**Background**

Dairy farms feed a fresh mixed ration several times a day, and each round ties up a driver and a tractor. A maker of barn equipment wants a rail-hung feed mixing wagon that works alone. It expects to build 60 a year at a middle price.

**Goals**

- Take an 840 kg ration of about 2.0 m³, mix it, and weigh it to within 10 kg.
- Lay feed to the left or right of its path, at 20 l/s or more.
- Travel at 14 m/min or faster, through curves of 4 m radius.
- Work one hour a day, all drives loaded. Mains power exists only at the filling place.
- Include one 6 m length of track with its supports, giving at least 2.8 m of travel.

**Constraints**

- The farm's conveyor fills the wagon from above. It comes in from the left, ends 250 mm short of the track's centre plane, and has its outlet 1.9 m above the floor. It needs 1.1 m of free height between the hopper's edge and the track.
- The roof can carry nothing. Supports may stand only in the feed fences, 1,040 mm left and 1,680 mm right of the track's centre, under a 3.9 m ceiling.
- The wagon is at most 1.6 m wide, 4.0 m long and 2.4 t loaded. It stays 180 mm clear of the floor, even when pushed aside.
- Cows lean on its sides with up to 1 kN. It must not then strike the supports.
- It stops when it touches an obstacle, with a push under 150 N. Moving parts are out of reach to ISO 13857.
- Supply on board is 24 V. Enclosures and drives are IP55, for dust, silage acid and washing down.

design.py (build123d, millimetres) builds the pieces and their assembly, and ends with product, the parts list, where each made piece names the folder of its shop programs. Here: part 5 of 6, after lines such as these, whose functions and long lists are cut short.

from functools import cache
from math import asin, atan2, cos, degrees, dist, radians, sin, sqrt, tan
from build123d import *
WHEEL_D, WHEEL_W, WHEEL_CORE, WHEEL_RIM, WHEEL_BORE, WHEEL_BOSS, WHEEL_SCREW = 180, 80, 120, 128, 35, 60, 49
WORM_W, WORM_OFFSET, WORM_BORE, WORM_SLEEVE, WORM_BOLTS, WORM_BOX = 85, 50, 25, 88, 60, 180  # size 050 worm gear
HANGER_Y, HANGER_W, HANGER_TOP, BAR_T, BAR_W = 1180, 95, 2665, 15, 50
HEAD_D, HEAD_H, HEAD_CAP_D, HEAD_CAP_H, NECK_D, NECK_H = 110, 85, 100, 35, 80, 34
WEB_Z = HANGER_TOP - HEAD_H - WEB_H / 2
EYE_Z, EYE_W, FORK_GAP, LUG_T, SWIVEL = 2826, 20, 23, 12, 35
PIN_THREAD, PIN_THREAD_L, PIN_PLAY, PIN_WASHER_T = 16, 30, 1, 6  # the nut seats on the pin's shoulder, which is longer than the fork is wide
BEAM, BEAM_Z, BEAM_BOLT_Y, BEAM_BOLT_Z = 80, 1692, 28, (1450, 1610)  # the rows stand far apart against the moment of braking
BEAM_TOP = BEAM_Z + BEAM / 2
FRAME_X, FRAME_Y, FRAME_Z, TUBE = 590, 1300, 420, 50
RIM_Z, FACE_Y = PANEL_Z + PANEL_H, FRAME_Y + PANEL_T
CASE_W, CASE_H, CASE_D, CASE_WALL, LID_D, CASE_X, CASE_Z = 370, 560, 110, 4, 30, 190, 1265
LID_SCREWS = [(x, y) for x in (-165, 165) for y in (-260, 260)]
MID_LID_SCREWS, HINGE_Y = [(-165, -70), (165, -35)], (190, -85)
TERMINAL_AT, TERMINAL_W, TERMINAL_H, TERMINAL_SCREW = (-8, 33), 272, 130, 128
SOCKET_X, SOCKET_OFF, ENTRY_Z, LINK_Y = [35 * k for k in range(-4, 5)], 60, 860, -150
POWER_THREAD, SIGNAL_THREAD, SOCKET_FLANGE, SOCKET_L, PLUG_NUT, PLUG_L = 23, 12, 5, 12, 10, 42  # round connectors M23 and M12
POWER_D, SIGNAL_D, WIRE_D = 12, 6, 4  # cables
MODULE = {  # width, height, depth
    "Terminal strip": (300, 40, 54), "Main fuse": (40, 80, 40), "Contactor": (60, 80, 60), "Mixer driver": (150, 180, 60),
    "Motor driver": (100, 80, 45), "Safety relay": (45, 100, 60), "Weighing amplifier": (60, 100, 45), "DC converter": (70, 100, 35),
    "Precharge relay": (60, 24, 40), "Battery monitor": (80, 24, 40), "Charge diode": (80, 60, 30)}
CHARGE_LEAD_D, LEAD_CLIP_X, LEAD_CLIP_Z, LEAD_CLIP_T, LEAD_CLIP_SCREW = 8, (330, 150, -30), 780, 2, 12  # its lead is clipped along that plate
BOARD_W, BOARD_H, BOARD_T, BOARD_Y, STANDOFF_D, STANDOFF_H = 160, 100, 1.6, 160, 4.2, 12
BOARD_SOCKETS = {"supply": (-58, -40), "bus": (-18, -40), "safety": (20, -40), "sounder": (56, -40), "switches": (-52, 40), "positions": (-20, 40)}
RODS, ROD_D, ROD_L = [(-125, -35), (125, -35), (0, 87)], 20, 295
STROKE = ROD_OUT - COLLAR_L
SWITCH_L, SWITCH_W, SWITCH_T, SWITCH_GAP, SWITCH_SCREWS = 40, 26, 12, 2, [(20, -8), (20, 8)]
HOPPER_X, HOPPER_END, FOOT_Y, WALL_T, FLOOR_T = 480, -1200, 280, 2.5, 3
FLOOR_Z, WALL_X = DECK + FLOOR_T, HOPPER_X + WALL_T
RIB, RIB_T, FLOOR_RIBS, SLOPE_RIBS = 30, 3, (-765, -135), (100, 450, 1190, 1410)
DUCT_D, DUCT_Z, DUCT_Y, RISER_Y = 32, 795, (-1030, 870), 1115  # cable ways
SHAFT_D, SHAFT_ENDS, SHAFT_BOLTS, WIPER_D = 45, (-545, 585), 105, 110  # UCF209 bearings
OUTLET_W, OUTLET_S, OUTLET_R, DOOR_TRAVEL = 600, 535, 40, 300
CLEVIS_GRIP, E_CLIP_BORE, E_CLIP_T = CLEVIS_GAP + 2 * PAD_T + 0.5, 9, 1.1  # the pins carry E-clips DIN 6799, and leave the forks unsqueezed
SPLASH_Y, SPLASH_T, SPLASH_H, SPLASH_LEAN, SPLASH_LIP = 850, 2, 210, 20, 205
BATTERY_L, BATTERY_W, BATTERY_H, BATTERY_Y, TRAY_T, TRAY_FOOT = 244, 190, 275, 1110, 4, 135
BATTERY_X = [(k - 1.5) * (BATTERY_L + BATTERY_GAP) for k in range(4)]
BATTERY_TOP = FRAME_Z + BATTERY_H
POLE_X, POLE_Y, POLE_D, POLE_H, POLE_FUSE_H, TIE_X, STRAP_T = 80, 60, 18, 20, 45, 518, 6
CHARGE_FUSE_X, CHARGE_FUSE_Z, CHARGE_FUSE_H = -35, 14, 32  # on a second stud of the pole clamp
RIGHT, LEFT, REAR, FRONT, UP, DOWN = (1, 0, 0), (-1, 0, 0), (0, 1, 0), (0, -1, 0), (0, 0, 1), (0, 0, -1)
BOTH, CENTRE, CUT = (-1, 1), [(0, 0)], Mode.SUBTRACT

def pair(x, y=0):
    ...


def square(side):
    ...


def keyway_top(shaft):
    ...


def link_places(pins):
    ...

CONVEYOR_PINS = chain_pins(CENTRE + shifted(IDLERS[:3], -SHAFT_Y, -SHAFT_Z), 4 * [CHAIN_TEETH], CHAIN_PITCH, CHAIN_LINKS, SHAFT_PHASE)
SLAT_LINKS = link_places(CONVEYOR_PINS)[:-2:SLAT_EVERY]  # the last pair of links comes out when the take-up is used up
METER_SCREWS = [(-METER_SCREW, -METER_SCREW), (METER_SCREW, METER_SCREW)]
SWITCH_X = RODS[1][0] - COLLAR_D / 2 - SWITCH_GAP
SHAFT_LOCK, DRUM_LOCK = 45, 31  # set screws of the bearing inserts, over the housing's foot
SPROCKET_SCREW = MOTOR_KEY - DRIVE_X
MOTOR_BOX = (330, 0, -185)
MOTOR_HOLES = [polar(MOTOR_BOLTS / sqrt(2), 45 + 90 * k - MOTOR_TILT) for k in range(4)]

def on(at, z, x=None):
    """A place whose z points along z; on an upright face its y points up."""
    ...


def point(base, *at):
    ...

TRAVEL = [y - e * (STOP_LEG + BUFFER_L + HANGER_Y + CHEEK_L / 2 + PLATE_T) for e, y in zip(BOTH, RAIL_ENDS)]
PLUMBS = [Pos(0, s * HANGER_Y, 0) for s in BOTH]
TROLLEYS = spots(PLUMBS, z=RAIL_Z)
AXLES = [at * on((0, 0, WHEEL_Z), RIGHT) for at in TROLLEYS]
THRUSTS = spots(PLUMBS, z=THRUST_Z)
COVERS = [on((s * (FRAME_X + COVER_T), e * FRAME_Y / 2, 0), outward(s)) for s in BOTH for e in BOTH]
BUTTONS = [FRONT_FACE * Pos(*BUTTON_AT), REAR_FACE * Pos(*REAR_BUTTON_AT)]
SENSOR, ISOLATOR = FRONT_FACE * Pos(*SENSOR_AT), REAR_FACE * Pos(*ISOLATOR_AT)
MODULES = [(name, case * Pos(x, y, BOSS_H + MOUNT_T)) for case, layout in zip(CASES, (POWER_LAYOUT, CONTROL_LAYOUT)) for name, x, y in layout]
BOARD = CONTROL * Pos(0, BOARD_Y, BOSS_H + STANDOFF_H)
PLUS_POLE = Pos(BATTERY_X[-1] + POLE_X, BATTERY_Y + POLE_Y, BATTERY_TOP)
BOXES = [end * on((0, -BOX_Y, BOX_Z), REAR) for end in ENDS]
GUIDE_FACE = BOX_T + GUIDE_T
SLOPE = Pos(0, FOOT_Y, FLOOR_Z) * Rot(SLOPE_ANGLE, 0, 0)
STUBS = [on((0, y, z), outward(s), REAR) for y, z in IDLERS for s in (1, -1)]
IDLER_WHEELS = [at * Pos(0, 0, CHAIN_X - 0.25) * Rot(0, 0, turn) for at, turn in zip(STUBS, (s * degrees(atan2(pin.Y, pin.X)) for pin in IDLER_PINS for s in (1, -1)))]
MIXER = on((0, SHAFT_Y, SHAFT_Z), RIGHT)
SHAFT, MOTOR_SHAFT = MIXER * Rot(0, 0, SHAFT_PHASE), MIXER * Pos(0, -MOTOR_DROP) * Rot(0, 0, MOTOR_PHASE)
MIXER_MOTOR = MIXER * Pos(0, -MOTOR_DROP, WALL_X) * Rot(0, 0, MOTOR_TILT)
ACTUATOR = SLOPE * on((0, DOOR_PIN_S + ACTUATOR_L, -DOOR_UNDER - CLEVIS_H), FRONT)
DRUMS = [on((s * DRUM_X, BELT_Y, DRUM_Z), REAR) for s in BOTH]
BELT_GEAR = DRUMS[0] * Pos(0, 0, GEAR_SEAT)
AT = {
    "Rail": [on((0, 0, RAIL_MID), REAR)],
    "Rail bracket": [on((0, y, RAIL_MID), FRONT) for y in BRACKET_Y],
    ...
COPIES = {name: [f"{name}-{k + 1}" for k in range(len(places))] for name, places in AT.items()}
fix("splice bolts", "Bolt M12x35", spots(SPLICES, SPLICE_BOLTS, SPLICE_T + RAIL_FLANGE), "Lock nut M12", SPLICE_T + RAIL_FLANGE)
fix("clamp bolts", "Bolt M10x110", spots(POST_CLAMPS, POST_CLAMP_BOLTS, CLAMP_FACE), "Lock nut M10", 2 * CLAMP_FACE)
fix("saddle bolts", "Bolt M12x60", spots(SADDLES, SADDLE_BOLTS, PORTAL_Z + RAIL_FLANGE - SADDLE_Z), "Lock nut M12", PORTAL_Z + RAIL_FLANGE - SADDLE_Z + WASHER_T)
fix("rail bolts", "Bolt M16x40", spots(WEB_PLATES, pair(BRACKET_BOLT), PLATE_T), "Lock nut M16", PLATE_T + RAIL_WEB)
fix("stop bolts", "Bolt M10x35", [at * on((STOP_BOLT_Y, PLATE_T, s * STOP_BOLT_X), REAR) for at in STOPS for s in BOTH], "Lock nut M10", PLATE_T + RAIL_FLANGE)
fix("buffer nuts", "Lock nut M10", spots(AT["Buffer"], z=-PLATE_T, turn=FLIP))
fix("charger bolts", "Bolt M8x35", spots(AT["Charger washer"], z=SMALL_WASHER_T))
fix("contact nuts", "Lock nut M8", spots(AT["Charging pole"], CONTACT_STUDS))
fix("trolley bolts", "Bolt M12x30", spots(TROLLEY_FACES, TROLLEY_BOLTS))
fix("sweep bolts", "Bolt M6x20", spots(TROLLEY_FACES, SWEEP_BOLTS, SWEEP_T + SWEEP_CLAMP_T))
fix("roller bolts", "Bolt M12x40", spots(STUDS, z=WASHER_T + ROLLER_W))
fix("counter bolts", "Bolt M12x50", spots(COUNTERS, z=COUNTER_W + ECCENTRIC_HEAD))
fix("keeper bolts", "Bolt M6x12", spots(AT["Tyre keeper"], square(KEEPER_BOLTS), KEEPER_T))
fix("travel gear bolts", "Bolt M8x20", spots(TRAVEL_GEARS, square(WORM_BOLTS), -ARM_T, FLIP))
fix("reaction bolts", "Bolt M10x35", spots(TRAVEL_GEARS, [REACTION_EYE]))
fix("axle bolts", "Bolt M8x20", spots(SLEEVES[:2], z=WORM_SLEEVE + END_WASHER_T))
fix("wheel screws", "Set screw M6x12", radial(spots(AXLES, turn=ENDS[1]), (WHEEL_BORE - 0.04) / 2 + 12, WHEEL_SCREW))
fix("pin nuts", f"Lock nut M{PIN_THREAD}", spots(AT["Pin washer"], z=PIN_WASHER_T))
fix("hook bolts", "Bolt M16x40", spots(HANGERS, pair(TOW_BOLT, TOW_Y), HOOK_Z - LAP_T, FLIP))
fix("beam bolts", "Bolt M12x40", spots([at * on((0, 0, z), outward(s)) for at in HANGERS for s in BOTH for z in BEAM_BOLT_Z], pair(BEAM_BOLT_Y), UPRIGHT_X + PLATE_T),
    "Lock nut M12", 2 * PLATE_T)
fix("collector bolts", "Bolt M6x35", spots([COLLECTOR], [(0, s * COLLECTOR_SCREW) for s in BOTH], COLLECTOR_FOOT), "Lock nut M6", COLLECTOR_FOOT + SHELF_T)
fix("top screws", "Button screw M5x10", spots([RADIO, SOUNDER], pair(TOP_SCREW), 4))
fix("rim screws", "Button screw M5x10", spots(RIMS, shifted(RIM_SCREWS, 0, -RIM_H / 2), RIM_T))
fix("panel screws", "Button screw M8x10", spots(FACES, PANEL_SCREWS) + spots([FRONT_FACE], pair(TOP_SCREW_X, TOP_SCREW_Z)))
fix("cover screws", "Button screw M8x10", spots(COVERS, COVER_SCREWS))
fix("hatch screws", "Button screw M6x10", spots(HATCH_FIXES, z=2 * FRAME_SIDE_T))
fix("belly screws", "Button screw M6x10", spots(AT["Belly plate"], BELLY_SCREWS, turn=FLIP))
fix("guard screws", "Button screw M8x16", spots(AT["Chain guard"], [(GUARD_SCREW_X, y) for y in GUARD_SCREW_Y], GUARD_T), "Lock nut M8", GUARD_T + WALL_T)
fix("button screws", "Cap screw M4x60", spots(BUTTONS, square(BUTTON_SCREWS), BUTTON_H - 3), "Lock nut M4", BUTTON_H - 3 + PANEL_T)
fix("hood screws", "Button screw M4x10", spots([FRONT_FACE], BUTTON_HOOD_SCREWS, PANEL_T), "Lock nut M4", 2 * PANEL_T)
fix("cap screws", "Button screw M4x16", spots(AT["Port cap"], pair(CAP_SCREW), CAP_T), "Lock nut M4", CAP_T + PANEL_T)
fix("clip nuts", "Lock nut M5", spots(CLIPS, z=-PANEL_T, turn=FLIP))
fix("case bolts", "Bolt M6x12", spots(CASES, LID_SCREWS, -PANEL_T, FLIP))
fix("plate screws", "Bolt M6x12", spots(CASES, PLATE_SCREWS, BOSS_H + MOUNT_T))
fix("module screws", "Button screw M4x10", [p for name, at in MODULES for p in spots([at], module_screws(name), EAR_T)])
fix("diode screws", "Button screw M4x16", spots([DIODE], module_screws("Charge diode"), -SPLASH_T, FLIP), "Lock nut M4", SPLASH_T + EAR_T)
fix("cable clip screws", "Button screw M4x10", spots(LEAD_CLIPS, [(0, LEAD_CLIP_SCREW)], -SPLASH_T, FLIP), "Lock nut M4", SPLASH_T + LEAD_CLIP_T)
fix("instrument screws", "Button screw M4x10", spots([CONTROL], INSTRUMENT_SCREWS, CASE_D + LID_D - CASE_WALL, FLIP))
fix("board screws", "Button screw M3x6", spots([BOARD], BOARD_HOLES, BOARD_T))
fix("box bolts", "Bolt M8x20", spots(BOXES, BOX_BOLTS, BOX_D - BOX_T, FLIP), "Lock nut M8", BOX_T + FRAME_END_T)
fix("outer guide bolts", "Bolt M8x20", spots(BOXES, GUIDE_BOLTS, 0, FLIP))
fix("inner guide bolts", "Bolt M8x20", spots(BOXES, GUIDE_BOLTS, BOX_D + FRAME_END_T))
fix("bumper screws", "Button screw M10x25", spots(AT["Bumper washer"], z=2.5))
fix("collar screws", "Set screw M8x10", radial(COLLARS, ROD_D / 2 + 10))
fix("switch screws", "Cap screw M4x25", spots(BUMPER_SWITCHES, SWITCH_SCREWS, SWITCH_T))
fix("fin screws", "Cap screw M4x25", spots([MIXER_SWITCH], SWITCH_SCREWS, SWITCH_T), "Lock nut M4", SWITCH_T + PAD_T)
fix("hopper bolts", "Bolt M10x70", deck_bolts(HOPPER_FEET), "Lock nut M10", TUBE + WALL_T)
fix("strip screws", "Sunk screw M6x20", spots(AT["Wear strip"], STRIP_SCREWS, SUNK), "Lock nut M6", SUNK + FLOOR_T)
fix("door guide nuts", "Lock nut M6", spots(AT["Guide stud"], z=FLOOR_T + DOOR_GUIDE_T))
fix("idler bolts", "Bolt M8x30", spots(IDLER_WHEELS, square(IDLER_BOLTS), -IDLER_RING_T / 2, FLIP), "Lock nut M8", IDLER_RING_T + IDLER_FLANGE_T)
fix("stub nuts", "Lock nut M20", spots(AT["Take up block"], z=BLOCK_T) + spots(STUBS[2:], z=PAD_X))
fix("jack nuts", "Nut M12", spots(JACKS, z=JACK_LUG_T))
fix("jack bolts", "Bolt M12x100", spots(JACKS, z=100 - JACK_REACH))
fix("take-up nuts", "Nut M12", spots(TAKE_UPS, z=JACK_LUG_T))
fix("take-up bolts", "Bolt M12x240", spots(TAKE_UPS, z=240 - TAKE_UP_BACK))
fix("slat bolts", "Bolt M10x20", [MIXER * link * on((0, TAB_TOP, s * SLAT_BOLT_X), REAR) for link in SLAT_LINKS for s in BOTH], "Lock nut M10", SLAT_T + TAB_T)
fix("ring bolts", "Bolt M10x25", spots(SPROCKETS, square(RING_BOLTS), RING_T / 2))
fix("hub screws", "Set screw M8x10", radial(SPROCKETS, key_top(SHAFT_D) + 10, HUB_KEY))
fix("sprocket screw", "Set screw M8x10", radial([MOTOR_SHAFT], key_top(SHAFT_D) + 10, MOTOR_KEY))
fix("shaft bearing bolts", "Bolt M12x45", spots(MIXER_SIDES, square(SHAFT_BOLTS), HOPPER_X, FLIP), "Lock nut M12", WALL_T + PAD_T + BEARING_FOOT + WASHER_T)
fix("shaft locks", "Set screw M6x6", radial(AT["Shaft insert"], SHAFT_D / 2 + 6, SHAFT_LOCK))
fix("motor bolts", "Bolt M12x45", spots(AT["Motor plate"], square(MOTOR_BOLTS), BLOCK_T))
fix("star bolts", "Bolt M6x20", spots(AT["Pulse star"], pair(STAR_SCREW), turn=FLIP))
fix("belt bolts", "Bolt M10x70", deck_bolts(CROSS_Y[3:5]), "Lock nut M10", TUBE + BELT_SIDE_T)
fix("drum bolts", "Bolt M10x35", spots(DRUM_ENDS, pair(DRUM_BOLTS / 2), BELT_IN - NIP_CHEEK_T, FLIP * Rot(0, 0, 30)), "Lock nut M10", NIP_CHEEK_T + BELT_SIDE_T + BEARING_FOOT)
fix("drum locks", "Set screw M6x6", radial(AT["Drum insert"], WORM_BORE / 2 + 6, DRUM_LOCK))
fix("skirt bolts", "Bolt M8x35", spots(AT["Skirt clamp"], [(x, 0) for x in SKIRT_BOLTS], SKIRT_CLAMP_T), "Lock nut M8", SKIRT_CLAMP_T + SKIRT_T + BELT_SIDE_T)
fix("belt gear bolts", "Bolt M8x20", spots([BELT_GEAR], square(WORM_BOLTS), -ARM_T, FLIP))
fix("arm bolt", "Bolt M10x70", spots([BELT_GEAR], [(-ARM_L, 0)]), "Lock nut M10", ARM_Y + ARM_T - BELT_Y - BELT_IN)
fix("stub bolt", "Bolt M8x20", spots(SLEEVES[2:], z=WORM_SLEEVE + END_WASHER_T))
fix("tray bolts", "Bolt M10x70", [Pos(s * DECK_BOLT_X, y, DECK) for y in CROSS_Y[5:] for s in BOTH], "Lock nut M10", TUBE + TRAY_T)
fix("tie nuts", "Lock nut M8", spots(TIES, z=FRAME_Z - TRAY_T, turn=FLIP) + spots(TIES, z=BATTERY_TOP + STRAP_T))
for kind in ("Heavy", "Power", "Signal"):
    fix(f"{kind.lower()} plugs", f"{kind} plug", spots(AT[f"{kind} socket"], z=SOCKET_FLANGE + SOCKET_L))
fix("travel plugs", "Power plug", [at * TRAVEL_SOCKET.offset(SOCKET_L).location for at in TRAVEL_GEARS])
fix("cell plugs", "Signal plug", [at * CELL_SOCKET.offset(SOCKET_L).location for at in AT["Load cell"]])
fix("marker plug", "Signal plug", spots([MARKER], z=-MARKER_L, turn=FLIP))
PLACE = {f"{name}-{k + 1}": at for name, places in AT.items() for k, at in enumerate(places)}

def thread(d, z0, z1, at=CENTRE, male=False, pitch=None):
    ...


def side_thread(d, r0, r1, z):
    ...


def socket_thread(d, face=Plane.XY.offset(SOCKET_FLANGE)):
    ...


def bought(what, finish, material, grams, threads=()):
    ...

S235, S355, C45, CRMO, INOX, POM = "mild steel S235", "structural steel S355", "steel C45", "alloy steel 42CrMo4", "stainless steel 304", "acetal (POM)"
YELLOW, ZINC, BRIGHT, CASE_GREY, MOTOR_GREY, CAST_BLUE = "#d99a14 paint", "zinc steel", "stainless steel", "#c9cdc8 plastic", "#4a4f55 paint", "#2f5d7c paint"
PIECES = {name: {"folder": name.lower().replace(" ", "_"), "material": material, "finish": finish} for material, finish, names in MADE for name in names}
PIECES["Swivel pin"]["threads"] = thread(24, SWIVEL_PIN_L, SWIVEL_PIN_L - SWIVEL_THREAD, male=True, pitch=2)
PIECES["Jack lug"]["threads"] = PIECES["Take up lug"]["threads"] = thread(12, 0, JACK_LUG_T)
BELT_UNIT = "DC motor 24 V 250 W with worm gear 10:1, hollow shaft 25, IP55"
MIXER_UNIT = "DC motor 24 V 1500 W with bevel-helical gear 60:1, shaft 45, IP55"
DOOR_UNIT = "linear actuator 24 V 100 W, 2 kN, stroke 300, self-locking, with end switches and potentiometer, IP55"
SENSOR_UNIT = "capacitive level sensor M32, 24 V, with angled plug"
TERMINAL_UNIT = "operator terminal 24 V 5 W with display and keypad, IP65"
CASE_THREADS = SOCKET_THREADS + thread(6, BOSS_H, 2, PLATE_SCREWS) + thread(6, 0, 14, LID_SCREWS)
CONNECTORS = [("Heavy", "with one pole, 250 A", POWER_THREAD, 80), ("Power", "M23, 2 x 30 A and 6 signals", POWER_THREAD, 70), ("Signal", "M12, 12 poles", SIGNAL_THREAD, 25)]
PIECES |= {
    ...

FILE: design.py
    "Sensor plug": bought(SENSOR_UNIT, "#8b8682 plastic", "PA6", 50),
    "Grommet": bought("grommet 18 x 13", "black rubber", "rubber EPDM", 2),
    "Entry grommet": bought("slit grommet 28 x 13", "black rubber", "rubber EPDM", 4),
    "Power enclosure": bought("enclosure base 370 x 560 x 110, IP66, hinges right", CASE_GREY, "PC V0", 2100, thread(10, CASE_D, CASE_D - 22, LID_SCREWS) + CASE_THREADS),
    "Control enclosure": bought("enclosure base 370 x 560 x 110, IP66, hinges left", CASE_GREY, "PC V0", 2300,
                                thread(10, CASE_D, CASE_D - 22, LID_SCREWS + MID_LID_SCREWS) + CASE_THREADS),
    "Power lid": bought("enclosure lid 370 x 560 x 30 with gasket", CASE_GREY, "PC V0", 1300),
    "Control lid": bought("enclosure lid 370 x 560 x 30 with gasket and instrument cut-outs", CASE_GREY, "PC V0", 1200),
    "Lid screw": bought("enclosure lid screw M10", CASE_GREY, "PA6", 9, thread(10, -22, -47, male=True)),

    "Terminal": bought(TERMINAL_UNIT, "#23282a plastic", "PC", 900, thread(4, 0, 7.5, pair(TERMINAL_SCREW))),
    "Terminal display": bought(TERMINAL_UNIT, "#3f5a24 plastic", "PC", 20),
    "Terminal keypad": bought(TERMINAL_UNIT, "#c4c2b0 plastic", "PC", 40),
    "Meter": bought("panel voltmeter 72 x 72, 0 to 40 V, front IP55", "white plastic", "PC", 150, thread(4, 0, 7.5, METER_SCREWS)),
    "Terminal strip": bought("terminal block set with branch fuses, 24 V 250 A", "grey plastic", "PA6 V0", 700),
    "Main fuse": bought("slow fuse 160 A in a covered holder", "black plastic", "PA6 V0", 150),
    "Contactor": bought("DC contactor 250 A with mirror contact, coil 24 V", "black plastic", "PA6 V0", 700),
    "Precharge relay": bought("precharge relay 24 V with resistor 10 ohm", "black plastic", "PA6 V0", 80),
    "Battery monitor": bought("battery monitor 24 V with shunt 300 A, isolated RS-485", "grey plastic", "PA6 V0", 180),
    "Charge diode": bought("potted blocking diode module 24 V 50 A with fuse 40 A, IP67", "aluminium", "aluminium 6063-T6", 250),
    "Mixer driver": bought("reversing DC motor driver 24 V 200 A peak", "aluminium", "aluminium 6063-T6", 2200),
    "Motor driver": bought("reversing DC motor driver 24 V 70 A peak, fused, with brake output", "aluminium", "aluminium 6063-T6", 450),
    "Safety relay": bought("configurable safety relay 24 V, five two-channel inputs, contactor monitoring, manual reset", "yellow plastic", "PA6 V0", 250),
    "Weighing amplifier": bought("load cell amplifier 24 V, two channels, RS-485", "grey plastic", "PA6 V0", 200),
    "DC converter": bought("isolated DC converter 24 V to 24 V, 3 A", "aluminium", "aluminium 5052-H32", 300),
    "Standoff": {"bought": f"STANDOFF M3x{STANDOFF_H}"},
    **{f"{kind} socket": bought(f"keyed panel socket {what}, IP67", "nickel", "brass C360", grams, thread(20, 0, -9, male=True, pitch=1.5) + socket_thread(d))
       for kind, what, d, grams in CONNECTORS},
    **{f"{kind} plug": bought(f"keyed cable plug {what}, IP67", "black plastic", "PA6 V0", grams, thread(d, -PLUG_NUT, 0, pitch=1)) for kind, what, d, grams in CONNECTORS},
    "Link sleeve": bought("enclosure coupling grommet 32", "black rubber", "rubber EPDM", 15),
    "Isolator": bought("battery isolator switch 24 V 250 A", "#a8382e plastic", "PA6-GF30", 250, thread(32, 0, -20, male=True, pitch=1.5)),
    "Proximity switch": bought("inductive safety switch 24 V, two channels, 40 x 26 x 12", "#d86a1c plastic", "PBT-GF30", 40),
    "Right chain": bought("conveyor chain ISO 1977 M40, pitch 80, 5920 mm long, right-hand tabs", "blackened steel", C45, 15600),
    "Left chain": bought("conveyor chain ISO 1977 M40, pitch 80, 5920 mm long, left-hand tabs", "blackened steel", C45, 15600),
    "Shaft bearing": bought("flange ball bearing UCF209", CAST_BLUE, "cast iron", 1700),
    "Shaft insert": bought("flange ball bearing UCF209", "steel", "bearing steel 100Cr6", 400, side_thread(6, SHAFT_D / 2, SHAFT_D / 2 + 6, SHAFT_LOCK)),
    "Drive sprocket": bought("sprocket 16B-1, 16 hardened teeth, long hub, bore 45 H7", "blackened steel", C45, 2400, side_thread(8, keyway_top(SHAFT_D), 36, SPROCKET_SCREW)),
    "Shaft sprocket": bought("sprocket 16B-1, 24 hardened teeth, bore 75 H8", "blackened steel", C45, 4300),
    "Locking bush": bought("keyless cone clamping bush 45 x 75, self-centring, 1,900 Nm", ZINC, C45, 800),
    "Drive chain": bought("roller chain 16B-1, 64 links", "blackened steel", C45, 4400),
    "Mixer gearmotor": bought(MIXER_UNIT, MOTOR_GREY, "cast iron", 45000, thread(12, 0, -28, MOTOR_HOLES)),
    "Mixer output": bought(MIXER_UNIT, "steel", C45, 2800),
    "Door actuator": bought(DOOR_UNIT, MOTOR_GREY, "aluminium A380", 3600),
    "Actuator rod": bought(DOOR_UNIT, BRIGHT, INOX, 1000),
    "Clevis pin": bought("grooved clevis pin 12, for a grip of 38", BRIGHT, INOX, 48),
    "Clevis clip": {"bought": f"DIN6799 {E_CLIP_BORE}"},
    "Drum bearing": bought("flange ball bearing FYTB 25", CAST_BLUE, "cast iron", 480),
    "Drum insert": bought("flange ball bearing FYTB 25", "steel", "bearing steel 100Cr6", 150, side_thread(6, WORM_BORE / 2, WORM_BORE / 2 + 6, DRUM_LOCK)),
    "Belt": bought("conveyor belt 400 x 3, PVC, laced", "#2c5a3c plastic", "PVC-coated fabric", 3400),
    "Belt gearmotor": bought(BELT_UNIT, MOTOR_GREY, "aluminium A380", 7000, thread(8, 0, 18, square(WORM_BOLTS))),
    "Belt output": bought(BELT_UNIT, "steel", C45, 500),
    "Battery": bought("sealed lead-acid traction battery 6 V 250 Ah", "dark grey plastic", "PP", 33000),
    "Tie rod": {"bought": "ROD M8x310"},
    "Mixer key": bought("parallel key DIN 6885 B 14 x 9 x 70", "steel", C45, 70),
    "Wheel key": bought("parallel key DIN 6885 B 10 x 8 x 50", "steel", C45, 31),
    "Gear key": bought("parallel key DIN 6885 B 8 x 7 x 50", "steel", C45, 22),
    "Cell nut": {"bought": "ISO4035 M24x2"},
    "Panel nut": bought("lock nut M32x1.5", "grey plastic", "PA6", 5, thread(32, 0, 7, pitch=1.5)),
    "Pin washer": bought(f"thick washer DIN 7349, 17 x 40 x {PIN_WASHER_T}", BRIGHT, INOX, 49),
    "Bumper washer": bought("large washer ISO 7093, 10.5 x 30 x 2.5", "blackened steel", INOX, 12),
}
NORMS = {"Bolt": "ISO4017", "Button screw": "ISO7380", "Cap screw": "ISO4762", "Sunk screw": "ISO10642", "Set screw": "ISO4026", "Nut": "ISO4032", "Lock nut": "ISO10511"}
PIECES |= {name: {"bought": f"{NORMS[name.rpartition(' ')[0]]} {name.split()[-1]}", "material": INOX, "finish": BRIGHT} for name in AT if name not in PIECES}


# Bodies, joins and joints

def of(*names, half=None):
    """The copies of pieces, uses and single copies; half 0 is the front or first half of each, 1 the other."""
    sets = [COPIES.get(name, [name]) for name in names]
    return [copy for some in sets for copy in (some if half is None else some[half * len(some) // 2:(half + 1) * len(some) // 2])]


def of_idler(k, *names):
    return [copy for name in names for i, copy in enumerate(COPIES[name]) if i * len(STUBS) // len(COPIES[name]) == k]


def way_of(place, local=UP):
    return [round(v, 6) + 0 for v in (place * Pos(*local)).position - place.position]


END_NAMES = list(enumerate(("front", "rear")))
SIDE_NAMES = list(enumerate(("left", "right")))
BUMPER_RODS = [("Bumper rod",), ("Long bumper rod", "Rod sleeve")]
BODIES = {"rail": of("Portal post", "Portal beam", "Splice plate", "Clamp plate", "Portal brace", "Portal foot", "Rail", "Rail bracket", "Bracket plate", "Saddle plate", "End stop",
                     "Stop gusset", "Portal strut", "Saddle packer", "Saddle washer", "Buffer", "buffer nuts", "Charging bar", "Charging pole", "Charger washer", "charger bolts",
                     "contact nuts", "Marker magnet", *(f"{use} {kind}" for use in ("splice", "clamp", "saddle", "rail", "stop") for kind in ("bolts", "bolts nuts")))}
for k, end in END_NAMES:
    BODIES[f"{end} trolley"] = of("Trolley plate", "Drive cheek", "Idle cheek", "Yoke", "Yoke lug", "Roller lug", "Wheel bearing outer", "Eccentric bush", "Travel gearmotor", "Hanger pin", "Rod end",
                                  "Load cell", "Swivel pin", "Thrust race", "Cell nut", "Pin washer", "Rail sweep", "Sweep clamp", "sweep bolts", "trolley bolts",
                                  "travel gear bolts", "roller bolts", "pin nuts", "Spring pin", "Guide race", "Roller washer", "Counter race", "Roller shim", "counter bolts",
                                  "Reaction arm", "Reaction spacer", "reaction bolts", "Tow arm", "Tow hook", "hook bolts", "travel plugs", "cell plugs", half=k)
    BODIES[f"{end} wheel"] = of("Wheel hub", "Tyre", "Tyre keeper", "keeper bolts", "Wheel axle", "Wheel bearing inner", "Travel output", "Wheel key", "axle bolts", "wheel screws", half=k)
    BODIES[f"{end} wheel"] += [f"End washer-{k + 1}", f"Gear key-{k + 1}"]
    BODIES[f"{end} bumper"] = of("Bumper plate", "Bumper backing", "Bumper bow", "Bow plug", "Rod collar", "Bumper washer", "bumper screws", "collar screws", half=k) + of(*BUMPER_RODS[k])
BODIES["rear trolley"] += of("Marker switch", "Limit switch", "Switch nut", "marker plug")
BODIES |= {
    "collector arm": of("Collector arm"),
    "mixer shaft": of("Mixer shaft", "Sprocket hub", "Sprocket ring", "Shaft insert", "Shaft sprocket", "Locking bush", "Pulse star", "ring bolts", "hub screws", "shaft locks",
                      "star bolts", "Mixer key-1", "Mixer key-2"),
    "mixer output": of("Mixer output", "Drive sprocket", "Mixer key-3", "sprocket screw"),
    "door": of("Door", "Door rib", "Actuator rod") + of("Clevis lug", "Clevis pin", "Clevis clip", half=0),
    "drive drum": of("Drum shaft", "Belt output", "Gear key-3", "End washer-3", "stub bolt") + of("Drum tube", "Drum disc", "Drum insert", "drum locks", half=0),
    "tail drum": of("Tail shaft") + of("Drum tube", "Drum disc", "Drum insert", "drum locks", half=1),
    **{f"idler {k + 1}": of_idler(k, "Idler hub", "Idler ring", "Idler seal", "idler bolts", "idler bolts nuts") for k in range(len(STUBS))},
    **{f"roller {k + 1}": [copy] for k, copy in enumerate(of("Guide roller"))},
    **{f"counter roller {k + 1}": [copy] for k, copy in enumerate(of("Counter roller"))},
}
BODIES["wagon"] = [copy for copy in PLACE if not any(copy in some for some in BODIES.values())]


def join(how, firsts, seconds):
    """Joins each of the first copies to its share of the second."""
    return [[copy, seconds[k * len(seconds) // len(firsts)], how] for k, copy in enumerate(firsts)]


WALLS, CORNER_RAILS = of("Right wall", "Left wall"), [f"Long rail-{k}" for k in (1, 2, 2, 1)]
JOINS = [  # steel is MIG welded, stainless TIG welded; collector shelf, funnels and splash plate take 309L filler
    *(one for a, b in [("Yoke lug", "Yoke"), ("Tow arm", "Yoke"), ("Hanger bar", "Hanger head"), ("Hanger bar", "Hanger foot"), ("Hanger bar", "Hanger web"), ("Hanger foot", "Crossbeam"),
                       ("Beam plate", "Crossbeam"), ("Collector shelf", "Hanger bar-3"), ("Cross member", "Long rail-1"), ("Cross member", "Long rail-2"),
                       ("Frame side", "Long rail"), ("Frame side", "Top rail"), ("Middle post", "Top rail"), ("Corner post", "Frame end"), ("Frame end", "Long rail-1"), ("Frame end", "Long rail-2"),
                       ("Top bar", "Corner post-1"), ("Top bar", "Corner post-2"), ("Hood tray", "Rear panel"), ("Hood side", "Rear panel"),
                       ("Hood side", "Hood tray-1"), ("Hood side", "Hood tray-2"), ("Box cheek", "Bumper box"), ("Bumper bow", "Bumper plate"), ("Partition", "Trough"),
                       ("Bearing pad", "Left wall"), ("Sensor fin", "Left wall"), ("Drive channel", "Right wall"), ("Anchor pad", "Partition"), ("Door rib", "Door"),
                       ("Belt side", "Belt bed"), ("Belt back", "Belt bed"), ("Hood rail", "Hood tray"), ("Hood stile", "Hood side")]
      for one in join("weld", of(a), of(b))),
    *(one for a, b in [("Bracket plate", "Rail bracket"), ("Rail bracket", "Saddle plate"), ("Spout", "Hatch plate"), ("Spout lid", "Spout"), ("Spout lid", "Hatch plate"),
                       ("Left funnel", "Top rail-1"), ("Right funnel", "Top rail-2"), ("Left funnel", "Splash plate"), ("Right funnel", "Splash plate"),
                       ("Nip cheek", "Nip guard"), ("Roller lug", "Trolley plate"), ("Battery stop", "Battery tray"),
                       ("Stop gusset", "End stop"), ("Top rail", "Splash plate"), ("Rail cap", "Top rail"), ("Bumper backing", "Bumper plate")]
      for one in join("weld", of(a), of(b))),
    *join("weld", of("Hanger rung"), of("Hanger bar")[::2]),
    *join("weld", of("Hanger rung"), of("Hanger bar")[1::2]),
    *join("weld", of("Portal foot"), of("Portal post", "Portal strut")),
    *join("weld", of("Splice plate"), of("Portal post", "Portal brace")),
    *join("weld", of("Clamp plate", half=0), of("Portal brace", "Portal strut")),
    *join("weld", of("Corner post", "Upright"), 2 * CORNER_RAILS),
    *join("weld", of("Corner post"), [f"Frame side-{k}" for k in (1, 2, 2, 1)]),
    *join("weld", 2 * WALLS, of("Trough", "Partition")),
    *join("weld", of("Idler pad", "Take up pad", "Cable duct", "Post rest"), 6 * WALLS),
    *join("weld", of("Take up lug", "Jack lug"), of("Take up pad", "Drive channel", "Belt side", "Belt side", "Belt back", "Belt back")),
    *join("weld", of("Upright"), [f"Rail cap-{k}" for k in (1, 3, 4, 2)]),
    *join("weld", of("Hopper rib"), len(FLOOR_RIBS) * of("Trough") + len(SLOPE_RIBS) * of("Partition")),
    *join("weld", of("Clevis lug"), of("Door", "Anchor pad")),
    *join("weld", 2 * of("Drum disc"), of("Drum tube", "Drum shaft", "Tail shaft")),
    *(one for a, b in [("Tyre", "Wheel hub"), ("Wheel bearing inner", "Wheel axle"), ("Stop dowel", "Hanger head"),
                       ("Standoff", "Control plate"), ("Idler seal", "Idler hub"), ("Bow plug", "Bumper bow"), ("Ball bushing", "Guide block"), ("Duct bush", "Cable duct"),
                       ("Clinch nut", "Frame side"), ("Guide stud", "Partition")] for one in join("press", of(a), of(b))),
    *join("press", of("Spring pin"), of("Trolley plate")),
    *join("glue", of("Label"), of("Front panel")),
    *join("glue", of("Type plate"), of("Rear panel")),
    *join("magnet", of("Marker magnet"), of("Rail")),
    *join("magnet", of("Aerial"), ["Crossbeam-1"]),
    *join("glue", of("Sensor seal"), of("Trough")),
    *join("glue", of("Door seal"), of("Partition")),
    *join("glue", of("Battery pad")[:2], of("Battery stop")),
    *join("clamp", of("Conduit clip"), of("Conduit")),
    *join("clamp", of("Pole fuse"), ["Battery-4"]),
    *join("clamp", 2 * of("Locking bush"), of("Mixer shaft", "Shaft sprocket")),
    *join("tie", of("Signal cable tie"), ["Hanger bar-2", "Hanger bar-3"]),
    *join("tie", of("Power cable tie"), ["Hanger bar-1", "Hanger bar-4"]),
]


def joint(name, kind, base, moves, place, local=UP, **more):
    return {"name": name, "type": kind, "on": base, "moves": moves, "at": point(place, 0, 0, 0), "axis": way_of(place, local), **more}


JOINTS = [
    joint("travel", "slide", "rail", "front trolley", TROLLEYS[0], REAR, range=TRAVEL),
    joint("front swivel", "hinge", "front trolley", "wagon", THRUSTS[0], range=[-SWIVEL, SWIVEL]),
    joint("rear swivel", "hinge", "wagon", "rear trolley", THRUSTS[1], range=[-SWIVEL, SWIVEL]),
    *(joint(f"{end} wheel", "hinge", f"{end} trolley", f"{end} wheel", AXLES[k], DOWN) for k, end in END_NAMES),
    joint("collector", "hinge", "wagon", "collector arm", AT["Collector arm"][0], RIGHT, range=[0, 25]),
    joint("mixer", "hinge", "wagon", "mixer output", AT["Mixer output"][0]),
    joint("mixer shaft", "hinge", "wagon", "mixer shaft", SHAFT),
    joint("door", "slide", "wagon", "door", AT["Door"][0], REAR, range=[0, DOOR_TRAVEL]),
    joint("cross belt", "hinge", "wagon", "drive drum", DRUMS[0]),
    joint("tail drum", "hinge", "wagon", "tail drum", DRUMS[1]),
    *(joint(f"{end} bumper", "slide", "wagon", f"{end} bumper", BOXES[k], range=[0, STROKE]) for k, end in END_NAMES),
    *(joint(f"idler {k + 1}", "hinge", "wagon", f"idler {k + 1}", on(at.position, RIGHT)) for k, at in enumerate(IDLER_WHEELS)),
    *(joint(f"{kind} {k + 1}", "hinge", f"{END_NAMES[2 * k // len(AT[name])][1]} trolley", f"{kind} {k + 1}", at)
      for kind, name in (("roller", "Guide roller"), ("counter roller", "Counter roller")) for k, at in enumerate(AT[name])),
]
STOPS_MET = [
    {"joint": "travel", "at": TRAVEL[0], "between": ["Trolley plate-1", "Buffer-1"]},
    {"joint": "travel", "at": TRAVEL[1], "between": ["Trolley plate-4", "Buffer-2"]},
    *({"joint": f"{end} swivel", "at": s * SWIVEL, "between": of("Load cell", "Stop dowel", half=k)} for k, end in END_NAMES for s in BOTH),
    *({"joint": "door", "at": at, "between": of("Actuator rod", "Door actuator")} for at in (0, DOOR_TRAVEL)),
    *({"joint": f"{end} bumper", "at": 0, "between": [of("Rod collar", half=k)[3], of("Rod guide", half=k)[0]]} for k, end in END_NAMES),
    *({"joint": f"{end} bumper", "at": STROKE, "between": [of("Rod collar", half=k)[0], f"Bumper box-{k + 1}"]} for k, end in END_NAMES),
]
COUPLES = [
    *({"follows": f"{end} wheel", "drive": "travel", "ratio": degrees(2 / WHEEL_D), "between": [f"Tyre-{k + 1}", "Rail-1"], "friction": True} for k, end in END_NAMES),
    {"follows": "mixer shaft", "drive": "mixer", "between": of("Shaft sprocket", "Drive sprocket"), "belt": "Drive chain-1"},
    *({"follows": f"idler {k + 1}", "drive": "mixer shaft", "between": [copy, f"Sprocket ring-{k % 2 + 1}"], "belt": of("Right chain", "Left chain")[k % 2]}
      for k, copy in enumerate(of("Idler ring"))),
    {"follows": "tail drum", "drive": "cross belt", "between": ["Drum tube-2", "Drum tube-1"], "belt": "Belt-1"},
]


# Order of assembly

def put(way, *names, half=None):
    """One step for each name, from that side."""
    return [{"put": of(name, half=half), "from": list(way), "travel": 400} for name in names]


def seat(*names, half=None, local=UP):
    """Each copy comes along its own axis; the nuts of a use follow its screws."""
    steps = []
    for name in (n for use in names for n in (use, f"{use} nuts") if n == use or n in COPIES):
        ways = {}
        for copy in of(name, half=half):
            ways.setdefault(tuple(way_of(PLACE[copy], local)), []).append(copy)
        steps += [{"put": some, "from": list(way), "travel": 100} for way, some in ways.items()]
    return steps


def tuck(copies, lift, aside=None):
    """Brought in from aside, or from the nearer side of the wagon, then along its own axis."""
    paths = {}
    for copy in copies:
        paths.setdefault((tuple(way_of(PLACE[copy], (0, 0, lift))), aside or (300 if PLACE[copy].position.X > -15 else -300, 0, 0)), []).append(copy)
    return [{"put": some, "path": [list(way), list(side)]} for (way, side), some in paths.items()]


def from_above(copies, *moves):
    """Lowered between the chains into the hopper and carried to its place; moves are its last ones, in its own frame, from the place outward."""
    steps = []
    for copy in copies:
        path = [way_of(PLACE[copy], move) for move in moves]
        here = sum((Vector(*move) for move in path), PLACE[copy].position)
        steps.append({"put": [copy], "path": [*path, [round(v, 1) for v in HOPPER_MIDDLE - here], [0, 0, 900]]})
    return steps


def built(name, way, *steps, travel=400):
    """A group that is built aside and then brought in."""
    return [{"group": name, "steps": [step for some in steps for step in some]}, *over(travel, put(way, f"@{name}"))]


def over(travel, steps):
    return [{**step, "travel": travel} for step in steps]


def threaded(*names):
    return [{"put": of(name), "in_place": "threaded"} for name in names]


def unit(way, *copies):
    return [{"put": of(*copies), "from": list(way), "travel": 150}]


def rings(outers, inners):
    """Bought bearings, each along its own axis."""
    return [step for outer, inner in zip(outers, inners) for step in unit(way_of(PLACE[outer]), outer, inner)]


def trolley_steps(k, end):
    def guide_rollers(some):
        washers, outers, inners, bolts = (of(name, half=k)[some] for name in ("Roller washer", "Guide roller", "Guide race", "roller bolts"))
        return seat(*washers) + rings(outers, inners) + seat(*bolts)

    drive, idle = zip(of("Wheel bearing outer", half=k), of("Wheel bearing inner", half=k))
    switches = put(DOWN, "Marker switch", "Limit switch", "Switch nut") if k else []
    plates = list(zip(of("Trolley plate", half=k), of("Roller lug", half=k)))
    return built(
        f"{end} trolley", (FRONT, REAR)[k],
        put(UP, "Wheel axle", half=k), put(REAR, f"Wheel key-{k + 1}"),
        built(f"{end} wheel", RIGHT, put(LEFT, "Wheel hub", "Tyre", "Tyre keeper", "keeper bolts", half=k)), seat("wheel screws", half=k), unit(LEFT, *drive), unit(RIGHT, *idle),
        put(LEFT, "Drive cheek", half=k), put(RIGHT, "Idle cheek", half=k), guide_rollers(slice(4, 8)),
        built(f"{end} plate 1", FRONT, put(FRONT, *plates[0])),
        built(f"{end} yoke", DOWN, put(DOWN, "Yoke", "Yoke lug", "Tow arm", half=k), switches, guide_rollers(slice(4))),
        built(f"{end} plate 2", REAR, put(REAR, *plates[1])), seat("Spring pin", "trolley bolts", "Rail sweep", "Sweep clamp", "sweep bolts", "Roller shim", half=k),
        rings(of("Counter roller", half=k), of("Counter race", half=k)), seat("Eccentric bush", "counter bolts", "Reaction spacer", half=k), put(REAR, f"Gear key-{k + 1}"),
        built(f"{end} drive", LEFT, unit(LEFT, *of("Travel gearmotor", "Travel output", half=k)), put(RIGHT, "Reaction arm", half=k), seat("travel gear bolts", half=k)),
        put(LEFT, f"End washer-{k + 1}"), seat("axle bolts", "reaction bolts", half=k), travel=1600)


def hanger_steps(k, end):
    return built(
        f"{end} hanger", UP,
        put(UP, "Crossbeam", half=k), seat("Beam plate", "Hanger foot", "Hanger bar", half=k), put(FRONT, "Hanger rung", half=k), seat("Hanger head", "Hanger web", half=k),
        put(REAR, "Collector shelf") if k else [], put(UP, "Stop dowel", half=k),
        [{"put": of(*names, half=k), "path": [[0, 0, -drop], [0, 200 * BOTH[k], 0]]} for names, drop in ((("Thrust race", "Thrust seat"), 72), (("Swivel pin",), 130))],
        put(UP, f"Cell nut-{2 * k + 1}"), put(UP, "Load cell", half=k), put(UP, f"Cell nut-{2 * k + 2}"), put(UP, "Rod end", half=k))


def bumper_steps(k, end):
    """The inner ball bushing comes in on its rod, and is bolted down last, where the rod has put it."""
    out, inward = (FRONT, REAR)[k], (REAR, FRONT)[k]
    blocks = [built(f"guide {2 * k + i + 1}", inward, seat(*both)) for i, both in enumerate(zip(of("Guide block", half=k), of("Ball bushing", half=k)))]
    collars = [built(f"collar {5 * k + i + 1}", inward, seat(*both)) for i, both in enumerate(zip(of("Rod collar", half=k), of("collar screws", half=k)))]
    guides, bolts = of("Rod guide", half=k), of("inner guide bolts", half=k)
    return put(out, *guides[2:]) + seat(*bolts[:4]) + built(
        f"{end} bumper", out,
        put(inward, "Bumper box", "Box cheek", half=k), blocks[0], put(inward, *guides[:2]), seat("outer guide bolts", half=k),
        put(inward, *of("Proximity switch")[2 * k:2 * k + 2]), seat("switch screws", half=k),
        built(f"{end} bumper plate", out, put(out, "Bumper plate", "Bumper bow", half=k), put(inward, f"Bumper backing-{k + 1}", *BUMPER_RODS[k]),
              seat("Bow plug", "Bumper washer", "bumper screws", half=k), *collars[:3]),
        *collars[3:], put(inward, "Bumper spring", half=k), blocks[1]) + seat("box bolts", half=k) + seat(*bolts[4:])


def hatch_steps(k, side):
    out = (LEFT, RIGHT)[k]
    return built(f"{side} hatch", out, put(out, "Hatch plate", "Spout", "Spout lid", half=k))


def idler_steps(k):
    return built(f"idler {k + 1}", way_of(STUBS[k], DOWN),
                 seat(*of_idler(k, "Idler hub", "Idler ring"), local=DOWN), seat(*of_idler(k, "Idler seal", "idler bolts", "idler bolts nuts")), travel=150)


def members(name, way, *kinds):
    """Members of the portals: each is welded and galvanised with its end plates, and then set up."""
    return [step for k, copies in enumerate(zip(*kinds)) for step in built(f"{name} {k + 1}", way, put(way, *copies))]


def slat_steps(k):
    """A slat slides under its tabs along the chain. The first lies on the drive sprockets and comes in behind the shaft; the one in the trough's corner is swung in."""
    slat, bolts, nuts = of("Slat")[k:k + 1], of("slat bolts")[2 * k:2 * k + 2], of("slat bolts nuts")[2 * k:2 * k + 2]
    if k:
        swing = {"turn": {"at": point(PLACE[slat[0]], 60, 22, 0), "axis": way_of(PLACE[slat[0]], DOWN), "angle": 40}}
        laid = [from_above(slat, (65, 75, 0))[0] | swing] if k == CORNER_SLAT else from_above(slat, (0, -60, 0), (60, 0, 0))
        return laid + from_above(bolts, (0, 0, 30)) + from_above(nuts, (0, 0, 22), (50, 0, 0), (0, 0, -60))
    ahead = way_of(MIXER * SLAT_LINKS[0], (300, 0, 0))
    return [{"put": slat, "path": [ahead]}, *({"put": some, "path": [way_of(PLACE[some[0]], (0, 0, 22)), ahead]} for some in (bolts, nuts))]


HOPPER_MIDDLE = Vector(0, (MIXER * link_places(CONVEYOR_PINS)[18]).position.Y, 1100)
CORNER_SLAT = min(range(len(SLAT_LINKS)), key=lambda k: SLAT_LINKS[k].position.X)
BELOW_SLOPE = way_of(SLOPE, DOWN)
PORTAL_STEPS = [
    *members("post", UP, of("Portal foot"), of("Portal post"), of("Splice plate")), *put(UP, "Portal beam"), *seat("splice bolts", half=0),
    *members("brace", FRONT, of("Portal brace"), of("Splice plate", half=1), of("Clamp plate")), *seat("splice bolts", half=1)[:1], *tuck(of("splice bolts nuts", half=1), 20, (0, 100, 0)),
    *members("strut", RIGHT, of("Portal strut"), of("Portal foot")[4:], of("Clamp plate")[4:]),
    *seat("Clamp plate", half=1), *tuck(of("clamp bolts"), 130, (0, 0, -400)), *seat("clamp bolts nuts"),
    *members("bracket", FRONT, of("Rail bracket"), of("Saddle plate"), of("Bracket plate")), *put(FRONT, "Saddle packer", half=0), *put(FRONT, "Saddle packer", half=1),
    *seat("Saddle washer", "saddle bolts")]
FRAME_STEPS = [
    *put(UP, "Long rail-1", "Cross member", "Long rail-2", "Upright", "Corner post", "Top bar"), *put(LEFT, "Frame side-1"), *put(RIGHT, "Frame side-2"),
    *built("funnel", UP, put(FRONT, "Splash plate", "Left funnel", "Right funnel"), put(UP, "Top rail")),
    *put(UP, "Rail cap", "Middle post"), *seat("Frame end", "Clinch nut", "Frame grommet", "tray bolts")[:-1]]
BELT_STEPS = built(
    "belt unit", LEFT,
    put(UP, "Belt bed"), seat("Belt side", "Belt back"), seat(*of("Jack lug")[1:], local=RIGHT),
    *(built(f"{side} nip guard", UP, put(UP, "Nip guard", "Nip cheek", half=k)) for k, side in SIDE_NAMES), seat("drum bolts")[:2],
    built("drive drum", UP, put(UP, "Drum shaft"), seat("Drum disc", half=0), over(500, seat("Drum tube-1"))),
    built("tail drum", UP, put(UP, "Tail shaft"), seat("Drum disc", half=1), over(500, seat("Drum tube-2"))),
    rings(of("Drum bearing"), of("Drum insert")),
    seat("drum bolts nuts", "drum locks", *of("jack nuts")[1:], *of("jack bolts")[1:]), put(LEFT, "Gear key-3"), seat("Arm spacer"),
    built("belt drive", REAR, unit(UP, "Belt gearmotor", "Belt output"), put(FRONT, "Torque arm"), seat("belt gear bolts")),
    seat("End washer-3", "stub bolt", "arm bolt"), threaded("Belt"),
    put(UP, "Belt skirt", "Skirt clamp"), over(40, seat("skirt bolts")), travel=1400)
HOPPER_STEPS = built(
    "hopper", UP,
    put(UP, "Trough", "Partition"), seat("Guide stud", local=DOWN), put(BELOW_SLOPE, "Hopper rib", "Anchor pad"), put(BELOW_SLOPE, "Clevis lug", half=1),
    put(RIGHT, "Right wall"), put(LEFT, "Left wall"),
    seat("Idler pad", "Take up pad", "Bearing pad", "Drive channel"), seat("Take up lug", "Jack lug-1", local=RIGHT), put(RIGHT, "Cable duct-1", "Post rest-1"),
    put(LEFT, "Cable duct-2", "Post rest-2", "Sensor fin"), seat("Duct bush", "Sensor seal"),
    put(UP, "Wear strip"), seat("strip screws"),
    built("door", BELOW_SLOPE, put(BELOW_SLOPE, "Door", "Door rib"), put(BELOW_SLOPE, "Clevis lug", half=0), seat("Door guide", local=RIGHT)),
    seat("door guide nuts"), put(BELOW_SLOPE, "Door seal"), unit(BELOW_SLOPE, "Door actuator", "Actuator rod"), seat("Clevis pin"), over(20, seat("Clevis clip", local=LEFT)),
    seat("shaft bearing bolts")[:2],
    built("mixer shaft", RIGHT, put(UP, "Mixer shaft"), put(way_of(SHAFT, RIGHT), *of("Mixer key")[:2]), travel=1200),
    *(built(f"sprocket {k + 1}", UP, seat("Sprocket hub", "Sprocket ring", "ring bolts", half=k))[:1]
      + [{"put": [f"@sprocket {k + 1}"], "from": list(UP), "travel": 400, "aside": {copy: [BOTH[k] * 220, 0, 0] for copy in of("Mixer shaft", "Mixer key")[:3]}}] for k in (0, 1)),
    over(30, seat("hub screws")), seat("Wiper"),
    rings(of("Shaft bearing"), of("Shaft insert")),
    over(20, seat("shaft locks")), seat("Bearing washer", "shaft bearing bolts nuts"),
    put(FRONT, "Slot cover"), seat("Idler spacer", local=DOWN), *(idler_steps(k) for k in range(len(STUBS))),
    over(150, seat("Stub axle", local=DOWN)), seat("Take up block", "stub nuts"),
    tuck(of("take-up nuts", "jack nuts")[:3], 20), tuck(of("take-up bolts", "jack bolts")[:3], 80),
    threaded("Right chain", "Left chain"), *(slat_steps(k) for k in range(len(SLAT_LINKS))),
    unit(LEFT, "Mixer gearmotor", "Mixer output"), [{"put": ["Mixer key-3"], "path": [way_of(MOTOR_SHAFT, (20, 0, 0)), [300, 0, 0]]}],
    seat("Motor plate", "motor bolts", "Drive sprocket"), tuck(of("sprocket screw"), 200), seat("Shaft sprocket", "Locking bush"),
    threaded("Drive chain"), put(LEFT, "Pulse star"), seat("star bolts"), seat("Proximity switch-5", "fin screws", "Chain guard"), put(UP, "guard screws"),
    tuck(of("guard screws nuts"), 15), travel=1400)
FRONT_STEPS = built(
    "front panel", FRONT,
    put(FRONT, "Front panel", "Button hood", "Label", "Grommet-1", "Grommet-2"), unit(FRONT, "Stop button-1", "Stop knob-1"), seat("button screws", half=0),
    seat("hood screws", "Conduit clip", "clip nuts"), put(DOWN, "Conduit"), unit(FRONT, "Feed sensor", "Sensor plug"), seat("Panel nut-1", "Port cap", "cap screws"))

REAR_STEPS = built(
    "rear panel", REAR,
    put(REAR, "Rear panel", "Hood side", "Hood tray", "Hood rail", "Hood stile", "Type plate", "Vent plug", "Grommet-3"), unit(REAR, "Stop button-2", "Stop knob-2"),
    seat("button screws", half=1), seat("Isolator", "Panel nut-2"),
    built("enclosures", REAR, put(RIGHT, "Power enclosure", "Link sleeve", "Control enclosure"), seat("Heavy socket", "Power socket", "Signal socket")),
    seat("Power plate"), built("control plate", REAR, put(FRONT, "Control plate", "Standoff")),
    seat("case bolts", "plate screws", *dict(MODULES), "module screws", "Controller board", "board screws", "Power lid"),
    built("control lid", REAR, seat("Control lid"), unit(REAR, "Terminal", "Terminal display", "Terminal keypad"),
          seat("Meter", "instrument screws", "Reset button", "Release switch", "Lid stop", "Button nut")),
    seat("Lid screw"))
ORDER = [
    *PORTAL_STEPS, *put(LEFT, "Rail"), *seat("rail bolts"),
    *built("charging bar", DOWN, unit(DOWN, "Charging bar", "Charging pole"), seat("contact nuts")), *seat("Charger washer", "charger bolts"), *put(DOWN, "Marker magnet"),
    *(step for k, end in END_NAMES for step in trolley_steps(k, end)),
    *(step for k, end in END_NAMES for step in built(f"{end} stop", UP, put(UP, "End stop", "Stop gusset", half=k), seat("Buffer", "buffer nuts", half=k))),
    *put(UP, "stop bolts"), *tuck(of("stop bolts nuts"), 30),
    *built("wagon", DOWN,
           FRAME_STEPS, *(bumper_steps(k, end) for k, end in END_NAMES),
           BELT_STEPS, [{"put": [nut], "path": [[-0.4 * PLACE[nut].position.X, 0, 0], [0, 0, 15], [-0.6 * PLACE[nut].position.X, 0, 0], [0, 0, 1400]]} for nut in of("belt bolts nuts")],
           put(DOWN, "belt bolts"), *(hatch_steps(k, side) for k, side in SIDE_NAMES), seat("hatch screws", "Charge diode", "diode screws", "Cable clip", "cable clip screws"),
           HOPPER_STEPS, put(DOWN, "hopper bolts"),
           [{"put": [nut], "path": [[0, 0, 30], [0.035 * PLACE[nut].position.X, 120, 0], [0, 0, 400], [PLACE[nut].position.X, 0, 0]]} for nut in of("hopper bolts nuts")],
           put(DOWN, "Belly plate"), seat("belly screws"),
           *(hanger_steps(k, end) for k, end in END_NAMES), seat("beam bolts")[:2],
           [{"put": [nut], "path": [way_of(PLACE[nut], (0, 0, 24)), [0, 0, -150], [0, 0.4 * PLACE[nut].position.Y, 0]]} for nut in of("beam bolts nuts")],
           unit(UP, "Collector foot", "Collector arm"), seat("collector bolts"),
           built("batteries", DOWN, put(UP, "Battery tray", "Battery stop", "Battery", "Battery pad", "Battery strap", "Tie rod", "Pole fuse", "Charge fuse"), seat("tie nuts")),
           seat("tray bolts nuts"),
           seat("Radio", "Sounder", "top screws", "Aerial", "Box grommet"), FRONT_STEPS, REAR_STEPS, seat("panel screws", "Entry grommet"),
           [{"put": of("heavy plugs", "power plugs", "signal plugs"), "path": [[0, 0, -20], [0, 400, 0]]}],
           seat("Rim", "rim screws"), [{"put": of("Signal cable tie", "Power cable tie"), "in_place": "tied"}],
           [{"put": [cover], "path": [way_of(at, (0, 0, 5)), [0, -at.position.Y / 60, 0], way_of(at, (0, 0, 200))]} for cover, at in zip(of("Side cover"), COVERS)],
           seat("cover screws")),
    *put(LEFT, "Hanger pin"), *seat("Pin washer", "pin nuts"),
    {"put": ["Tow hook-3"], "turn": {"at": point(PLUMBS[1], 0, 0, 0), "axis": list(DOWN), "angle": 90}, "from": list(FRONT), "travel": 150},  # turned in past the collector shelf
    *seat("Tow hook-1", "Tow hook-2", "Tow hook-4", local=LEFT), *seat("hook bolts", "travel plugs", "cell plugs", "marker plug"),
]


# Electrics
# Battery rail, 24 V from four 6 V blocks, 128 A with all drives at rated load and 227 A at their peaks: 200 A fuse on the plus pole, isolator,
#   terminal strip; 35 mm2 single cores. The meter hangs on a fused way of this strip, and the battery monitor's shunt lies in the minus lead.
# Drive rail, 24 V behind a slow 160 A fuse and two 250 A contactors in series; the second closes once the precharge relay has filled the drivers:
#   mixer motor, 78 A (135 peak): mixer driver, two 35 mm2 cores; it is cut off after 1 s over 95 A, or when the pulse star stops
#   travel motors, 2 x 14 A (28 peak), with brakes (0.5 A) and encoders: first motor driver, a hybrid cable (2 x 4 + 6 x 0.5 mm2) up each hanger
#   belt motor, 14 A (28 peak): second motor driver, 2 x 4 mm2
#   door actuator, 5 A, with end switches and potentiometer: third motor driver, hybrid cable
# Charging rail, 28 V, 30 A: charging bar, two-pole collector, 2 x 6 mm2, fused diode; plus goes on to a 40 A fuse of its own on the plus pole, minus to the strip.
#   So the lead is fused at both ends, the isolator cuts off battery and charger alike, and the shoes are dead away from the bar.
#   The mains charger has a cabinet of its own; its leads end on the studs of the two poles.
# Control rail, 24 V, 3 A from the DC converter: controller board (which makes its own 5 V), safety relay, terminal, radio, amplifier, sensors.
# Stop circuit: the safety relay has a two-channel loop each for the three stop buttons, the front bumper, the rear bumper,
#   the limit switch and the release key. Its outputs feed both contactors' coils and break the brakes' leads; it resets only if both mirror contacts have closed.
#   While the release key is held, one bumper or the limit switch is muted, and the wagon creeps away from it; the stop buttons stay live.
# Board inputs: marker switch, mixer switch, feed sensor, travel pulses, door position, safety relay. Outputs: run request, sounder.
#   Drivers, amplifier (both load cells), battery monitor (volts, charging current), terminal and radio share its RS-485 line.
# Every lead is plugged in under the enclosures, and those of the trolleys and load cells at their far ends too.

def cable(d, *corners, body="wagon", last=None):
    """Straight runs between corners, rounded to four diameters; the last point may lie on another body."""
    corners = [Vector(*corner) for corner in corners]
    ways = [(b - a).normalized() for a, b in zip(corners, corners[1:])]
    through = [(corners[0], ways[0])]
    for corner, comes, goes in zip(corners[1:], ways, ways[1:]):
        lead = 4 * d * max(tan(radians(comes.get_angle(goes) / 2)), 0.3)
        through += [(corner - comes * lead, comes), (corner + goes * lead, goes)]
    through = [[body, *([round(v, 3) for v in vector] for vector in both)] for both in [*through, (corners[-1], ways[-1])]]
    through[-1][0] = last or body
    return {"d": d, "finish": "grey plastic", "through": through}


def from_cabinet(side, k, y=1230):
    """From an enclosure's k-th plug from the middle through the rear panel; side is -1 for power, 1 for signals."""
    x, tail = side * (CASE_X + SOCKET_X[k]), CASE_Z - CASE_H / 2 - SOCKET_FLANGE - SOCKET_L - PLUG_L
    return [(x, FACE_Y + SOCKET_OFF, tail), (x, FACE_Y + SOCKET_OFF, ENTRY_Z), (x, y, ENTRY_Z)]


def into_plug(copy, run):
    return [point(PLACE[copy], 0, 0, PLUG_L + z) for z in (run, 0)]


def along_duct(side, dx, dz, to=-RISER_Y):
    return [(side * (WALL_X + DUCT_D / 2) + dx, y, DUCT_Z + dz) for y in (1080, to)]


def riser(x, end, low, top=BEAM_Z + 15, dy=0):
    return [(x, end * (RISER_Y + dy), z) for z in (low, top)]


def up_hanger(side, end, d, top, dy=0):
    x, y, low_y = side * (HANGER_W + d + 1) / 2, end * (HANGER_Y + dy), end * (RISER_Y + max(dy, 0))
    return [(x, low_y, BEAM_Z + 15), (x, low_y, BEAM_TOP + 50), (x, y, BEAM_TOP + 140), (x, y, top)]


def to_travel_motor(k):
    under, tail = into_plug(of("travel plugs")[k], 250)
    low = HANGER_TOP - HEAD_H - 15
    return [*up_hanger(-1, BOTH[k], POWER_D, low, -12), (tail[0], tail[1] + WORM_BOX, low + 20), under, tail]


def to_load_cell(k):
    def ahead(x, off, z):
        return x, BOTH[k] * (HANGER_Y + off), z

    return [*up_hanger(1, BOTH[k], SIGNAL_D, 2200, 14), ahead(52, 36, 2260), ahead(-15, 36, WEB_Z), ahead(0, 110, 2580), *into_plug(of("cell plugs")[k], 38)]


def to_bumper_switch(k):
    return [point(BOXES[k], SWITCH_X - 33, RODS[0][1], z) for z in (90, GUIDE_FACE + SWITCH_T)]


def terminal(copy, dx=0, dy=0):
    """A point on the top of a piece of switchgear."""
    _, high, depth = MODULE[copy.rpartition("-")[0]]
    return point(PLACE[copy], dx, high / 2 - 14 + dy, depth)


def wire(a, b, d=WIRE_D, off=94):
    """An arch between two terminals in an enclosure."""
    return cable(d, a, (a[0], FACE_Y + off, a[2]), (b[0], FACE_Y + off, b[2]), b)


def link_wire(a, b, dz, dy, off=94):
    """From the power enclosure through the sleeve to the control enclosure."""
    z, near, far = CASE_Z + LINK_Y + dz, FACE_Y + SOCKET_OFF + dy, FACE_Y + off
    return cable(WIRE_D, a, (a[0], far, a[2]), (-60, far, z), (-28, near, z), (28, near, z), (60, far, z), (b[0], far, b[2]), b)


def socket(name):
    return point(BOARD, *BOARD_SOCKETS[name], BOARD_T)


POLE_Z, POLES_Y, END_POLE, GAP_Y = BATTERY_TOP + POLE_H / 2, BATTERY_Y + POLE_Y, BATTERY_X[-1] + POLE_X, (HOPPER_END - FRAME_Y) / 2
STUD_HIGH, STUD_LOW = (point(ISOLATOR, 0, v, -60) for v in (10, -10))
CHARGE_TAP, CLIPPED_Y = point(AT["Charge fuse"][0], 0, 0, CHARGE_FUSE_H), SPLASH_Y + SPLASH_T + LEAD_CLIP_T + CHARGE_LEAD_D / 2
BELT_BOX = point(BELT_GEAR, -WORM_BOX, WORM_OFFSET + 20, WORM_W + 8)
FRONT_STOP, REAR_STOP = (point(at, 0, 0, 3) for at in BUTTONS)
POWER_STRIP, CONTROL_STRIP, FUSE, FIRST, SECOND, PRECHARGE, MONITOR, MIXER_DRIVER, RELAY, AMPLIFIER, CONVERTER = of(
    "Terminal strip", "Main fuse", "Contactor", "Precharge relay", "Battery monitor", "Mixer driver", "Safety relay", "Weighing amplifier", "DC converter")
CABLES = [
    # batteries
    *(cable(POWER_D, (a + POLE_X + POLE_D / 2, POLES_Y, POLE_Z), (b - POLE_X - POLE_D / 2, POLES_Y, POLE_Z)) for a, b in zip(BATTERY_X, BATTERY_X[1:])),
    cable(POWER_D, STUD_LOW, (STUD_LOW[0], POLES_Y, STUD_LOW[2]), *(point(PLUS_POLE, 0, 0, POLE_FUSE_H + z) for z in (40, 0))),
    cable(POWER_D, *from_cabinet(-1, 0, 1160), (STUD_HIGH[0], 1160, STUD_HIGH[2]), STUD_HIGH),
    cable(POWER_D, *from_cabinet(-1, 7, POLES_Y), (-END_POLE, POLES_Y, ENTRY_Z), (-END_POLE, POLES_Y, BATTERY_TOP + POLE_H)),
    # drives
    *(cable(POWER_D, *from_cabinet(-1, k, 1085 + 25 * k), point(MIXER_MOTOR, MOTOR_BOX[0], 45 - 30 * k, -540 - 30 * k), point(MIXER_MOTOR, MOTOR_BOX[0], 45 - 30 * k, MOTOR_BOX[2]))
      for k in (1, 2)),
    cable(POWER_D, *from_cabinet(-1, 3), point(ACTUATOR, -50, -90, 60), point(ACTUATOR, -50, -35, 60)),
    cable(POWER_D, *from_cabinet(-1, 4, BELT_BOX[1]), (*BELT_BOX[:2], ENTRY_Z), BELT_BOX),
